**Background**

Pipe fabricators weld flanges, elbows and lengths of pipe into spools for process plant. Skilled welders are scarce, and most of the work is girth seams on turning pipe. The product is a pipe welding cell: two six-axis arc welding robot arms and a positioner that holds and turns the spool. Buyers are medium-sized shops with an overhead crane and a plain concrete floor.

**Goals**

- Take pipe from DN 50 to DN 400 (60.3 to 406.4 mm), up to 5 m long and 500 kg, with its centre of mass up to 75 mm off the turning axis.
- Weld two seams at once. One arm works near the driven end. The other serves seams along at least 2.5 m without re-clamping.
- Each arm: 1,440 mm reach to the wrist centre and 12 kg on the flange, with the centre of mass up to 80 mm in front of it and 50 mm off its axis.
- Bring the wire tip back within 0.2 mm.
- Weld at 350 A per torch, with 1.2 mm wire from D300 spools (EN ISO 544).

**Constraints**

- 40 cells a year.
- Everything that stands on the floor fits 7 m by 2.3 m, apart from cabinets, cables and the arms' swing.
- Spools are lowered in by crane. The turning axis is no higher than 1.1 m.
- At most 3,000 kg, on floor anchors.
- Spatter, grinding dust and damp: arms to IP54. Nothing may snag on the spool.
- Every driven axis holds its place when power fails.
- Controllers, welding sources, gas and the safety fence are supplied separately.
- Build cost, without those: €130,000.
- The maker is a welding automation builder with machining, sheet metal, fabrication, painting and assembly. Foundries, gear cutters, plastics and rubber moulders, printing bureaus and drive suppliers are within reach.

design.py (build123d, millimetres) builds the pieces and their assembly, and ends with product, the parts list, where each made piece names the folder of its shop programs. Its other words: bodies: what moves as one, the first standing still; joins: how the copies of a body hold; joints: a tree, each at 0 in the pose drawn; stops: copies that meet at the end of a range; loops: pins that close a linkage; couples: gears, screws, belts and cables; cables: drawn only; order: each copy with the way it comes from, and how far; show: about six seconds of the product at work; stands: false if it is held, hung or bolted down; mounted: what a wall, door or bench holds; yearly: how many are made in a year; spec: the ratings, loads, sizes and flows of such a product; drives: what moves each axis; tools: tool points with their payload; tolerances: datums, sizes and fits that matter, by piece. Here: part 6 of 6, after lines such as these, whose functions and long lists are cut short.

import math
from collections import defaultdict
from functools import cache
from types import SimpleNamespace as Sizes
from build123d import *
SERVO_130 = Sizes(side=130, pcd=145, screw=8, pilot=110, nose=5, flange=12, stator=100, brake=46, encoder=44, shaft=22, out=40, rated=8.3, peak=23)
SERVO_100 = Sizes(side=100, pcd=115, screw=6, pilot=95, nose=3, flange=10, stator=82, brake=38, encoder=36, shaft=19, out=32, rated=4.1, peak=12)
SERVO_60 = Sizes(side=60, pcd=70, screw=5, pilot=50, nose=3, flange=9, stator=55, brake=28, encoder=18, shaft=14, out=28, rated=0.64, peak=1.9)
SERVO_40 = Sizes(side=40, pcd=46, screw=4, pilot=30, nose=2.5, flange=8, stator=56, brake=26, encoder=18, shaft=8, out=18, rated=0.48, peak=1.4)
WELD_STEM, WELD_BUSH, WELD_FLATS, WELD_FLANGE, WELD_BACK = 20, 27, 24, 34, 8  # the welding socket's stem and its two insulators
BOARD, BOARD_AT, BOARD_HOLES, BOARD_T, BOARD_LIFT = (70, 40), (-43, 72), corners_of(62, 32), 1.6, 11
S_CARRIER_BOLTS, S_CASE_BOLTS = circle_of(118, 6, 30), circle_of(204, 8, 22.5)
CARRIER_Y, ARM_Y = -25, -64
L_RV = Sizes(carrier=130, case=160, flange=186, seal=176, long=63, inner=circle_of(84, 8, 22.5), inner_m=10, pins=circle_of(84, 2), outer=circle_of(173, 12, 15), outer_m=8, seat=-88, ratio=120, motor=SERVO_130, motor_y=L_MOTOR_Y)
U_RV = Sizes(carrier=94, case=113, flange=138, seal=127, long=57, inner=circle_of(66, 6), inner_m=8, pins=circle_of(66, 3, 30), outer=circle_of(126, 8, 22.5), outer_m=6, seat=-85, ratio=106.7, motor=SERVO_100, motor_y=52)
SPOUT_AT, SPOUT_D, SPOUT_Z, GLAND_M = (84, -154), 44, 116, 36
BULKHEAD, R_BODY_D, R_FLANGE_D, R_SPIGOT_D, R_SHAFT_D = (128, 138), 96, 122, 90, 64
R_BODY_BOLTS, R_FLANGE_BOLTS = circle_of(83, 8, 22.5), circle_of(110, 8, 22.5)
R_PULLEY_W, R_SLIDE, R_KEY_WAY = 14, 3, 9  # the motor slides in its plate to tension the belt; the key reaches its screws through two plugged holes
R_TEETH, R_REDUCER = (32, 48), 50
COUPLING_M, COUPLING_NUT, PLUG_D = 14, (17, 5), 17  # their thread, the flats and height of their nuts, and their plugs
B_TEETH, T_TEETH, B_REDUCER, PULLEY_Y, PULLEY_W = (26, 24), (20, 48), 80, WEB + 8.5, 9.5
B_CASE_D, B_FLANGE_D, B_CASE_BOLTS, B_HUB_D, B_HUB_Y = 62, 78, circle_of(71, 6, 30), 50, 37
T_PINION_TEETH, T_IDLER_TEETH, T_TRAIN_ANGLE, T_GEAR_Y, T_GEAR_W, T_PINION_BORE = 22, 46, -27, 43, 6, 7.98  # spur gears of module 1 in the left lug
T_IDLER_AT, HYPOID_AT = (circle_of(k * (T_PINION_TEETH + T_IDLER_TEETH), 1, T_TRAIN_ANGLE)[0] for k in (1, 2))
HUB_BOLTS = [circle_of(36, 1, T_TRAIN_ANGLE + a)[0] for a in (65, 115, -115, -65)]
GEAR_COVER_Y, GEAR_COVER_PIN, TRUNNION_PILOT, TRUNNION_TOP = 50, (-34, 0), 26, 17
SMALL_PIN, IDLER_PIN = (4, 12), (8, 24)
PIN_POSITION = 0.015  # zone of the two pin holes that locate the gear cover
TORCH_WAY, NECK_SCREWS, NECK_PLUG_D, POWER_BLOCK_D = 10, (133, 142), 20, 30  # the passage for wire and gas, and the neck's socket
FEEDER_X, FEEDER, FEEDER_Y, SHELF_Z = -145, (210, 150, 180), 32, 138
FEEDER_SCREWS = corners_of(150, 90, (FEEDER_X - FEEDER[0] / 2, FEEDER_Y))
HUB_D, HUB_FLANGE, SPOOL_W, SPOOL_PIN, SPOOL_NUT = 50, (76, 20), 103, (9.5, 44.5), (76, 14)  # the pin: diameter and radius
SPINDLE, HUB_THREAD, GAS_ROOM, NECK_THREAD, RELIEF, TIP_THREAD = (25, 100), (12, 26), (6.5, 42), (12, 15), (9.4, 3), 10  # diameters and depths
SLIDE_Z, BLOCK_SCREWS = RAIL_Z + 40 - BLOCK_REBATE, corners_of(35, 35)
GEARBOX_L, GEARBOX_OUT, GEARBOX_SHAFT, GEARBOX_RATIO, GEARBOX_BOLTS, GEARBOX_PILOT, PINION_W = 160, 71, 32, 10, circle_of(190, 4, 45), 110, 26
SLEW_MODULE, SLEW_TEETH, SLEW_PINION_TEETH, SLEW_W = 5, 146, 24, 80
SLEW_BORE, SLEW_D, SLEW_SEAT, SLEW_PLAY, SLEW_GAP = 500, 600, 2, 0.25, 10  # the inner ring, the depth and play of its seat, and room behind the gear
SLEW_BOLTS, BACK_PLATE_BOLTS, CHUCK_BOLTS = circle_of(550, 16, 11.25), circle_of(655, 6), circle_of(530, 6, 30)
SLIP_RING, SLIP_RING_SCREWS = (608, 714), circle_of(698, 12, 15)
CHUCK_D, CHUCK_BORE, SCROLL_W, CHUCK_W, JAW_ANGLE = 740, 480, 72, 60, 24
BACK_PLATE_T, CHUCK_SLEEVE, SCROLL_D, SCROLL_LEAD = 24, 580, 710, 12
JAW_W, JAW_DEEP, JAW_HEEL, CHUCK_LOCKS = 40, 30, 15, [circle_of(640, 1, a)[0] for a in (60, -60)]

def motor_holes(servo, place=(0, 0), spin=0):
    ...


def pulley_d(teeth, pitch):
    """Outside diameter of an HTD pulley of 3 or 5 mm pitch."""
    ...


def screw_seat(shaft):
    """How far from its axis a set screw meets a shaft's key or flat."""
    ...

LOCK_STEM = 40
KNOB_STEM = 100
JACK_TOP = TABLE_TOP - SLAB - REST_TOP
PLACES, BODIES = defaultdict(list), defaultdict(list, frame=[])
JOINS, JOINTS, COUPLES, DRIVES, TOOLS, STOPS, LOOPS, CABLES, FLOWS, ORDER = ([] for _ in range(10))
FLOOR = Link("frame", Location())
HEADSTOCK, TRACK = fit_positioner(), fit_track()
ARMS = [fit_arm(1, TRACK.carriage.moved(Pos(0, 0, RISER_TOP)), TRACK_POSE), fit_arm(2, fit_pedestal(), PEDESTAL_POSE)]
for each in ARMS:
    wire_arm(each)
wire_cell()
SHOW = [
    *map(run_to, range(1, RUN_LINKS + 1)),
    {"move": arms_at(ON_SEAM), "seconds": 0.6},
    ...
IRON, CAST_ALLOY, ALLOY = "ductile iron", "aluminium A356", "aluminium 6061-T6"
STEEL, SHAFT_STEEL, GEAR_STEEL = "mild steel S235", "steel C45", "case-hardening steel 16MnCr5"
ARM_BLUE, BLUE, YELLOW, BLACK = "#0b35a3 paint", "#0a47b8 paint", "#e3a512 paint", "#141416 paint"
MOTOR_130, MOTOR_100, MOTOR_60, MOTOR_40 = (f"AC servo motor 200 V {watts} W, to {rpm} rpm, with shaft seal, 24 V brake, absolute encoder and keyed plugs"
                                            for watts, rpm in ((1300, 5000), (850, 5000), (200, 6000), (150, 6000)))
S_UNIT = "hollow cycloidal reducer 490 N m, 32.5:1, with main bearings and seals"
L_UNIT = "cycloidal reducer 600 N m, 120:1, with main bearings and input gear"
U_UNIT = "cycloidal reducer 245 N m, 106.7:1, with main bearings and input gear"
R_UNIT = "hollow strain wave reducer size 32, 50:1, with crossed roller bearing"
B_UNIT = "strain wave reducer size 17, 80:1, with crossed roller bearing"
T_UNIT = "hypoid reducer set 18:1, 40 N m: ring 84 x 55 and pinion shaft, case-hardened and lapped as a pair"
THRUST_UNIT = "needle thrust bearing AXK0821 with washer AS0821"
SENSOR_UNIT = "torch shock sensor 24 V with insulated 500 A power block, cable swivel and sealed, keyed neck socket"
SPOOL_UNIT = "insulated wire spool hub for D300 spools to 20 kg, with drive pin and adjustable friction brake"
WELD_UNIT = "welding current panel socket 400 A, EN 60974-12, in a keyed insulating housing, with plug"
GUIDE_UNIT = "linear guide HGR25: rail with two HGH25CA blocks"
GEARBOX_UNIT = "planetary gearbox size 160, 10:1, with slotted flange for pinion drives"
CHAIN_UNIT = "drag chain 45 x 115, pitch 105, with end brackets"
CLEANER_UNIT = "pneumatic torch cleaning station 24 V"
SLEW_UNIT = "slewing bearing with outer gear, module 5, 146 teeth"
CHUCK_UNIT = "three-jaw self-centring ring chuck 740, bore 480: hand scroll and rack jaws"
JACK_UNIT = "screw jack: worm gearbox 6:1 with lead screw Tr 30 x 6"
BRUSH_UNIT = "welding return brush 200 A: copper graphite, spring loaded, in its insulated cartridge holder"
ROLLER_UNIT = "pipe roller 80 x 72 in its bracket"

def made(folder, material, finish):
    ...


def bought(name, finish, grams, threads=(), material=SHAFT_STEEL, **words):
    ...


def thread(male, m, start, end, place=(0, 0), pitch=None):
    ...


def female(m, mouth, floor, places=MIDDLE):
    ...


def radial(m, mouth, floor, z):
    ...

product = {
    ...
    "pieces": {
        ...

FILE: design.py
        "Chain bracket": made("chain_bracket", STEEL, BLUE),
        "Headstock sole": made("headstock_sole", STEEL, BLUE),
        "Headstock side": made("headstock_side", STEEL, BLUE),
        "Headstock top": made("headstock_top", STEEL, BLUE),
        "Headstock web": made("headstock_web", STEEL, BLUE),
        "Web cleat": made("web_cleat", STEEL, BLUE),
        "Packer": made("packer", STEEL, "#4a4540 paint"),
        "Carriage plate": made("carriage_plate", STEEL, BLACK),
        "Mesh block": made("mesh_block", STEEL, BLACK),
        "Striker": made("striker", STEEL, BLACK),
        "Rest slide": made("rest_slide", STEEL, BLACK),
        "Rest sole": made("rest_sole", STEEL, BLACK),
        "Rest side": made("rest_side", STEEL, BLACK),
        "Rest end": made("rest_end", STEEL, BLACK),
        "Rest lid": made("rest_lid", STEEL, BLACK),
        "Rest table": made("rest_table", STEEL, BLACK),
        "Guide post": made("guide_post", "hardened shaft steel", "steel"),
        "Servo 130 stator": bought(MOTOR_130, BLACK, 4600),
        "Servo 130 rotor": bought(MOTOR_130, "steel", 1900, female(6, SERVO_130.out, SERVO_130.out - 18)),
        "Servo 130 brake": bought(MOTOR_130, BLACK, 1400),
        "Servo 130 encoder": bought(MOTOR_130, BLACK, 500),
        "Servo 100 stator": bought(MOTOR_100, BLACK, 2700),
        "Servo 100 rotor": bought(MOTOR_100, "steel", 1100, female(6, SERVO_100.out, SERVO_100.out - 18)),
        "Servo 100 brake": bought(MOTOR_100, BLACK, 850),
        "Servo 100 encoder": bought(MOTOR_100, BLACK, 350),
        "Servo 60 stator": bought(MOTOR_60, BLACK, 680, female(SERVO_60.screw, 0, -SERVO_60.flange, motor_holes(SERVO_60))),
        "Servo 60 rotor": bought(MOTOR_60, "steel", 260),
        "Servo 60 brake": bought(MOTOR_60, BLACK, 330),
        "Servo 60 encoder": bought(MOTOR_60, BLACK, 100),
        "Servo 40 stator": bought(MOTOR_40, BLACK, 340, female(SERVO_40.screw, 0, -SERVO_40.flange, motor_holes(SERVO_40))),
        "Servo 40 rotor": bought(MOTOR_40, "steel", 110),
        "Servo 40 brake": bought(MOTOR_40, BLACK, 160),
        "Servo 40 encoder": bought(MOTOR_40, BLACK, 60),
        "Servo 40 plug": bought(MOTOR_40, "black plastic", 8, material="PBT-GF30 V0"),
        "S reducer case": bought(S_UNIT, "steel", 6000),
        "S reducer carrier": bought(S_UNIT, "steel", 7500, female(10, 0, 20, S_CARRIER_BOLTS)),
        "S reducer input": bought(S_UNIT, "steel", 1100),
        "L reducer case": bought(L_UNIT, ARM_BLUE, 3100, female(L_RV.outer_m, CARRIER_Y - ARM_Y, CARRIER_Y - ARM_Y - 16, L_RV.outer)),
        "L reducer carrier": bought(L_UNIT, "steel", 5500, female(L_RV.inner_m, 0, 20, L_RV.inner)),
        "L reducer input gear": bought(L_UNIT, "steel", 300),
        "U reducer case": bought(U_UNIT, ARM_BLUE, 1400, female(U_RV.outer_m, CARRIER_Y - ARM_Y, CARRIER_Y - ARM_Y - 16, U_RV.outer)),
        "U reducer carrier": bought(U_UNIT, "steel", 2300, female(U_RV.inner_m, 0, 20, U_RV.inner)),
        "U reducer input gear": bought(U_UNIT, "steel", 350),
        "R reducer body": bought(R_UNIT, "steel", 1200, female(5, 0, 14, R_BODY_BOLTS)),
        "R reducer output": bought(R_UNIT, "steel", 750),
        "R wave generator": bought(R_UNIT, "steel", 800),
        "B reducer case": bought(B_UNIT, "steel", 300),
        "B reducer output": bought(B_UNIT, "steel", 260, female(5, B_HUB_Y, B_HUB_Y + 11, HUB_BOLTS)),
        "B wave generator": bought(B_UNIT, "steel", 100),
        "T ring gear": bought(T_UNIT, "steel", 210),
        "Hypoid pinion": bought(T_UNIT, "steel", 18),
        "Needle bearing": bought("drawn cup needle roller bearing HK0808 8 x 12 x 8", "steel", 3),
        "Thrust washer": bought(THRUST_UNIT, "steel", 2),
        "Thrust cage": bought(THRUST_UNIT, "steel", 2),
        "Pinion shim": bought("graded shim washer 14 x 21, in steps of 0.02", "steel", 0.3),
        "Preload shim": bought("graded shim washer 13 x 16, in steps of 0.01", "steel", 0.1),
        "Ring shim": bought("graded shim 55 x 84 for the hypoid ring, in steps of 0.02", "steel", 5),
        "Bearing shim": bought("graded shim washer 80 x 85, in steps of 0.02", "steel", 1),
        "Pinion bearing outer ring": bought("angular contact ball bearing 718/8 AC 8 x 16 x 4", "steel", 2),
        "Pinion bearing inner ring": bought("angular contact ball bearing 718/8 AC 8 x 16 x 4", "steel", 1.5),
        "S bearing outer ring": bought("ball bearing 6813-2RS 65 x 85 x 10", "steel", 63),
        "S bearing inner ring": bought("ball bearing 6813-2RS 65 x 85 x 10", "steel", 63),
        "B bearing outer ring": bought("ball bearing 6810-2RS 50 x 65 x 7", "steel", 26),
        "B bearing inner ring": bought("ball bearing 6810-2RS 50 x 65 x 7", "steel", 26),
        "T bearing outer ring": bought("crossed roller bearing RA8008UU 80 x 96 x 8", "steel", 55),
        "T bearing inner ring": bought("crossed roller bearing RA8008UU 80 x 96 x 8", "steel", 55),
        "Cross bearing outer ring": bought("ball bearing 698-2RS 8 x 19 x 6", "steel", 3.5),
        "Cross bearing inner ring": bought("ball bearing 698-2RS 8 x 19 x 6", "steel", 3.5),
        "S seal": bought("radial shaft seal 58 x 65 x 4, moulded to order", "black rubber", 4, material="rubber NBR"),
        "L seal": bought("radial shaft seal 160 x 176 x 7, moulded to order", "black rubber", 40, material="rubber NBR"),
        "U seal": bought("radial shaft seal 113 x 127 x 7, moulded to order", "black rubber", 25, material="rubber NBR"),
        "R seal": bought("radial shaft seal 122 x 134 x 7, moulded to order", "black rubber", 25, material="rubber NBR"),
        "T seal": bought("radial shaft seal 85 x 92 x 4, moulded to order", "black rubber", 7, material="rubber NBR"),
        "T rear seal": bought("radial shaft seal 55 x 62 x 4, moulded to order", "black rubber", 4, material="rubber NBR"),
        "Cross seal": bought("radial shaft seal 8 x 16 x 7, DIN 3760", "black rubber", 2, material="rubber NBR"),
        "R motor pulley": bought("flanged timing pulley HTD 5M 32 teeth", "aluminium", 65, radial(3, pulley_d(R_TEETH[0], 5) / 2, screw_seat(SERVO_60.shaft), R_PULLEY_W / 2), material=ALLOY),
        "R driven pulley": bought("timing pulley HTD 5M 48 teeth", "aluminium", 40, radial(3, pulley_d(R_TEETH[1], 5) / 2, screw_seat(R_SHAFT_D), R_PULLEY_W / 2), material=ALLOY),
        "B motor pulley": bought("flanged timing pulley HTD 3M 26 teeth", "aluminium", 10, radial(3, pulley_d(B_TEETH[0], 3) / 2, screw_seat(8), PULLEY_W / 2), material=ALLOY),
        "B driven pulley": bought("timing pulley HTD 3M 24 teeth", "aluminium", 8, radial(3, pulley_d(B_TEETH[1], 3) / 2, screw_seat(8), PULLEY_W / 2), material=ALLOY),
        "T motor pulley": bought("flanged timing pulley HTD 3M 20 teeth", "aluminium", 5, radial(3, pulley_d(T_TEETH[0], 3) / 2, screw_seat(8), PULLEY_W / 2), material=ALLOY),
        "T driven pulley": bought("timing pulley HTD 3M 48 teeth", "aluminium", 37, radial(3, pulley_d(T_TEETH[1], 3) / 2, screw_seat(8), PULLEY_W / 2), material=ALLOY),
        "R belt": bought("timing belt HTD 420-5M-12", "black rubber", 20, material="rubber CR"),
        "B belt": bought("timing belt HTD 816-3M-9", "black rubber", 18, material="rubber CR"),
        "T belt": bought("timing belt HTD 738-3M-9", "black rubber", 16, material="rubber CR"),
        "Robot socket": bought("keyed modular heavy-duty connector size 24 B with hood, 250 V: 9 poles of 40 A, 17 of 10 A, two screened signal modules", "grey paint", 600, material="aluminium A380"),
        "Welding socket": bought(WELD_UNIT, "brass", 110, [thread(True, WELD_STEM, -6, -20, pitch=1.5)], material="brass C360"),
        "Socket housing": bought(WELD_UNIT, "black plastic", 45, material="bakelite"),
        "Socket cup": bought("rear insulator of the 400 A welding panel socket", "black plastic", 6, material="bakelite"),
        "Socket nut": bought("lock nut M20x1.5", "brass", 15, [thread(False, 20, 0, 6, pitch=1.5)], material="brass C360"),
        "Board pillar": bought("hexagon spacer M3 x 11, male and female", "brass", 2, [thread(True, 3, 0, -4), *female(3, BOARD_LIFT, BOARD_LIFT - 7)], material="brass C360"),
        "Battery pack": bought("encoder battery pack 3.6 V, two primary ER6 cells with protection fuse, holder and keyed plug", "black plastic", 60, material="ABS"),
        "Wire feeder": bought("insulated robot wire feeder, four rolls, 24 V 80 W, with gas valve", "#26272b paint", 6000, female(8, SHELF_Z, SHELF_Z + 14, FEEDER_SCREWS)),
        "Conduit fitting": bought("insulating wire conduit quick coupling M12", "black plastic", 14, [thread(True, 12, 0, -10)], material="PA6-GF30"),
        "Shock sensor": bought(SENSOR_UNIT, "aluminium", 480, material=ALLOY),
        "Sensor boot": bought(SENSOR_UNIT, "black plastic", 200, material="PA6-GF30"),
        "Power block": bought(SENSOR_UNIT, "brass", 370, [hole for z in NECK_SCREWS for hole in radial(6, POWER_BLOCK_D / 2, NECK_PLUG_D / 2 - 0.5, z)], material="brass C360"),
        "Neck jacket": bought("insulating sleeve 16 x 2, silicone on glass braid, for 260 C and weld spatter", "black rubber", 55, material="silicone"),
        "Nozzle insulator": bought("nozzle insulator 16 x 19, heat resistant", "black plastic", 3, material="phenolic laminate"),
        "Contact tip": bought("contact tip M6 for 1.2 mm wire", "copper", 12, [thread(True, 6, 0, -8)], material="copper"),
        "Gas nozzle": bought("push-on gas nozzle 16 x 76 with spring clip sleeve", "chrome", 85, material="copper"),
        "Nut M4": {"bought": "ISO4032 M4"},
        "Nut M6": {"bought": "ISO4032 M6"},
        "Nut M8": {"bought": "ISO4032 M8"},
        "Nut M16": {"bought": "ISO4032 M16"},
        "Set screw M3": {"bought": "ISO4026 M3x4", "finish": "blackened steel"},
        "Set screw M6": {"bought": "ISO4026 M6x8", "finish": "blackened steel"},
        "Set screw M8": {"bought": "ISO4026 M8x40", "finish": "blackened steel"},
        "Button screw M5x12": {"bought": "ISO7380 M5x12", "finish": "blackened steel"},
        "Grommet": bought("slit oval multi-cable grommet 34 x 22, IP54, for five leads of 6 to 9 mm", "black rubber", 6, material="rubber NBR"),
        "Fork grommet": bought("sealing sleeve for a 54 tube in a 58 hole, 8 long", "black rubber", 4, material="rubber NBR"),
        "Port grommet": bought("slit oval cable grommet 36 x 18 for an 8 mm lead", "black rubber", 3, material="rubber NBR"),
        "Lead socket": bought("keyed hybrid panel socket M14x1, 250 V 8 A: four power, two brake and six signal poles", "black plastic", 13, [thread(True, COUPLING_M, 0, 14, pitch=1)], material="PBT-GF30 V0"),
        "Coupling nut": bought("lock nut M14x1", "brass", 4, [thread(False, COUPLING_M, 0, COUPLING_NUT[1], pitch=1)], material="brass C360"),
        "Lead plug": bought("keyed hybrid cable plug M14x1, 250 V 8 A: four power, two brake and six signal poles", "black plastic", 23, [thread(False, COUPLING_M, 0, 6, pitch=1)], material="PBT-GF30 V0"),
        "Harness gland": bought("cable gland M36x2 with strain relief, for 24 to 28 mm", "black plastic", 30, [thread(True, GLAND_M, 0, -10)], material="PA6-GF30"),
        "Clamp liner": bought("slit cable clamp insert for 28, 17 and 6 mm", "black rubber", 50, material="rubber EPDM"),
        "Blanking plug": bought("blanking plug 9 mm", "black rubber", 1, material="rubber NBR"),
        "Washer": {"bought": "ISO7089 M8"},
        "Slot washer": {"bought": "ISO7089 M10"},
        "Wrist bush": bought("cable protection bush 50 x 54", "black plastic", 4, material="TPU"),
        "Spool hub": bought(SPOOL_UNIT, "black plastic", 260, [thread(True, HUB_D, HUB_FLANGE[1] + SPOOL_W - 8, HUB_FLANGE[1] + SPOOL_W + SPOOL_NUT[1], pitch=3)], material="PA6-GF30"),
        "Spool spindle": bought(SPOOL_UNIT, "zinc steel", 500, female(HUB_THREAD[0], 0, HUB_THREAD[1])),
        "Spool nut": bought("plastic retaining nut M50x3 for a wire spool hub", "black plastic", 40, [thread(False, HUB_D, 0, SPOOL_NUT[1], pitch=3)], material="PA6-GF30"),
        "Gas union": bought("bulkhead push-in union M12x1 for 6 mm hose", "brass", 20, [thread(True, 12, 0, -20, pitch=1)], material="brass C360"),
        "Union nut": bought("lock nut M12x1", "brass", 5, [thread(False, 12, 0, 5, pitch=1)], material="brass C360"),
        "Earth lug": bought("crimp ring terminal M6 for 6 mm2, with teeth", "copper", 3, material="copper"),
        "Brush holder": bought(BRUSH_UNIT, "brass", 290, material="brass C360"),
        "Brush insulator": bought(BRUSH_UNIT, "black plastic", 50, material="bakelite"),
        "Return brush": bought(BRUSH_UNIT, "copper", 300, material="copper"),
        "Slide buffer": bought("rubber buffer 20 x 15 with M6 stud", "black rubber", 12, [thread(True, 6, 0, -18)], material="rubber NR"),
        "Nut bar": made("nut_bar", STEEL, BLUE),
        "Strip bedding": bought("steel-filled epoxy levelling compound, a batch for a rail strip", BLUE, 630, material="resin"),
        "Rack bedding": bought("steel-filled epoxy levelling compound, a batch for a rack bar", BLUE, 520, material="resin"),
        "Cap bedding": bought("steel-filled epoxy levelling compound, a batch for a post cap", BLUE, 320, material="resin"),
        "Web bedding": bought("steel-filled epoxy levelling compound, a batch for the web", BLUE, 120, material="resin"),
        "Dowel": {"bought": "ISO2338 12x30"},
        "L dowel": bought("hardened dowel pin 10 m6 x 24, DIN 6325", "steel", 15),
        "U dowel": bought("hardened dowel pin 8 m6 x 24, DIN 6325", "steel", 9),
        "Idler pin": {"bought": "ISO2338 8x24"},
        "Small dowel": {"bought": "ISO2338 4x12"},
        "Rail": bought(GUIDE_UNIT, "steel", 12800),
        "Guide block": bought(GUIDE_UNIT, "steel", 510, female(6, 40, 32, BLOCK_SCREWS)),
        "Rack": bought("rack, module 2, 24 x 24, cut to length", "blackened steel", 13300),
        "Buffer": bought("cellular polyurethane buffer 80 x 80, 700 J, with M12 stud", "black rubber", 350, [thread(True, 12, 0, -18)], material="TPU"),
        "Gearbox case": bought(GEARBOX_UNIT, "#3a3a3c paint", 15000, female(8, -GEARBOX_L, 18 - GEARBOX_L, motor_holes(SERVO_130))),
        "Gearbox output": bought(GEARBOX_UNIT, "steel", 3300, female(12, GEARBOX_OUT - 1, GEARBOX_OUT - 28)),
        "Gearbox input": bought(GEARBOX_UNIT, "steel", 850),
        "Chain link": bought(CHAIN_UNIT, "black plastic", 260, material="PA6-GF30"),
        "Chain fixed end": bought(CHAIN_UNIT, "black plastic", 260, material="PA6-GF30"),
        "Chain moving end": bought(CHAIN_UNIT, "black plastic", 260, material="PA6-GF30"),
        "Torch cleaner": bought(CLEANER_UNIT, ARM_BLUE, 9500),
        "Cleaner head": bought(CLEANER_UNIT, BLACK, 2500),
        "Slewing inner ring": bought(SLEW_UNIT, "blackened steel", 46000, female(12, -SLEW_SEAT, 30, SLEW_BOLTS)),
        "Slewing gear ring": bought(SLEW_UNIT, "blackened steel", 62000, female(12, SLEW_W, SLEW_W - 28, BACK_PLATE_BOLTS) + female(5, SLEW_GAP, SLEW_GAP + 12, SLIP_RING_SCREWS)),
        "Chuck scroll": bought(CHUCK_UNIT, BLACK, 48000),
        "Chuck body": bought(CHUCK_UNIT, "#155a9c paint", 62000, female(12, CHUCK_W, CHUCK_W - JAW_DEEP + 1, CHUCK_LOCKS)),
        "Chuck back plate": bought("back plate for a ring chuck 740, turned to suit by the chuck's maker", BLACK, 42000, female(12, BACK_PLATE_T - 4, -6, CHUCK_BOLTS)),
        "Scroll lock": bought("tommy screw M12 x 40 with brass tip", "zinc steel", 140, [thread(True, 12, LOCK_STEM, 0)]),
        "Chuck jaw": bought(CHUCK_UNIT, "blackened steel", 4800),
        "Pipe": bought("steel pipe DN 50, 60.3 x 3.9", "#55524f paint", 13300, prop=True),
        "Star knob": bought("star knob with M10 x 100 stud", "black plastic", 90, [thread(True, 10, KNOB_STEM, 0)]),
        "Guide bush": bought("flanged linear plain bearing for a 2 inch shaft", "steel", 1100),
        "Jack housing": bought(JACK_UNIT, "#5d6660 paint", 4200),
        "Jack screw": bought(JACK_UNIT, "blackened steel", 2300, female(12, JACK_TOP, JACK_TOP - 26)),
        "Jack nut": bought(JACK_UNIT, "brass", 600, material="phosphor bronze"),
        "Jack worm": bought(JACK_UNIT, "steel", 350),
        "Handwheel": bought("handwheel 125 with handle", "chrome", 450),
        "Roller bracket": bought(ROLLER_UNIT, BLACK, 3200),
        "Roller": bought(ROLLER_UNIT, "#b8a55a plastic", 900),
        **{name: {"bought": name.replace("Screw", "ISO4762"), "finish": "blackened steel"} for name in PLACES if name.startswith("Screw M")},
    },
    "bodies": BODIES,
    # The welds are MAG fillet welds. Cap screws are of class 12.9 and set with threadlocker; plugs, covers and the flanges of motors, reducers and the S guard tube with liquid gasket, which is not drawn
    "joins": JOINS,
    "joints": JOINTS,
    "stops": STOPS,
    "loops": LOOPS,
    "couples": COUPLES,
    "drives": DRIVES,
    "tools": TOOLS,
    "cables": CABLES,
    "order": ORDER,
    "show": SHOW,
    "tolerances": {piece: {"features": [{"at": [x, y, z], "d": pin[0], "size": "H7", "position": PIN_POSITION} for pin, (x, z) in ((IDLER_PIN, T_IDLER_AT), (SMALL_PIN, GEAR_COVER_PIN))]}
                   for piece, y in (("Gear cover", GEAR_COVER_Y + 3), ("Wrist body", T_GEAR_Y - 5))},
    "stands": False,
    "mounted": [copy for copy in BODIES["frame"] if copy.startswith("Packer")],  # by M16 floor anchors, which belong to the site
    "spec": {"flows": FLOWS, "grams": 2400000},  # the mass is an estimate: two arms of 150 kg with their welding gear, and the beds, chuck and rests by their sections
}
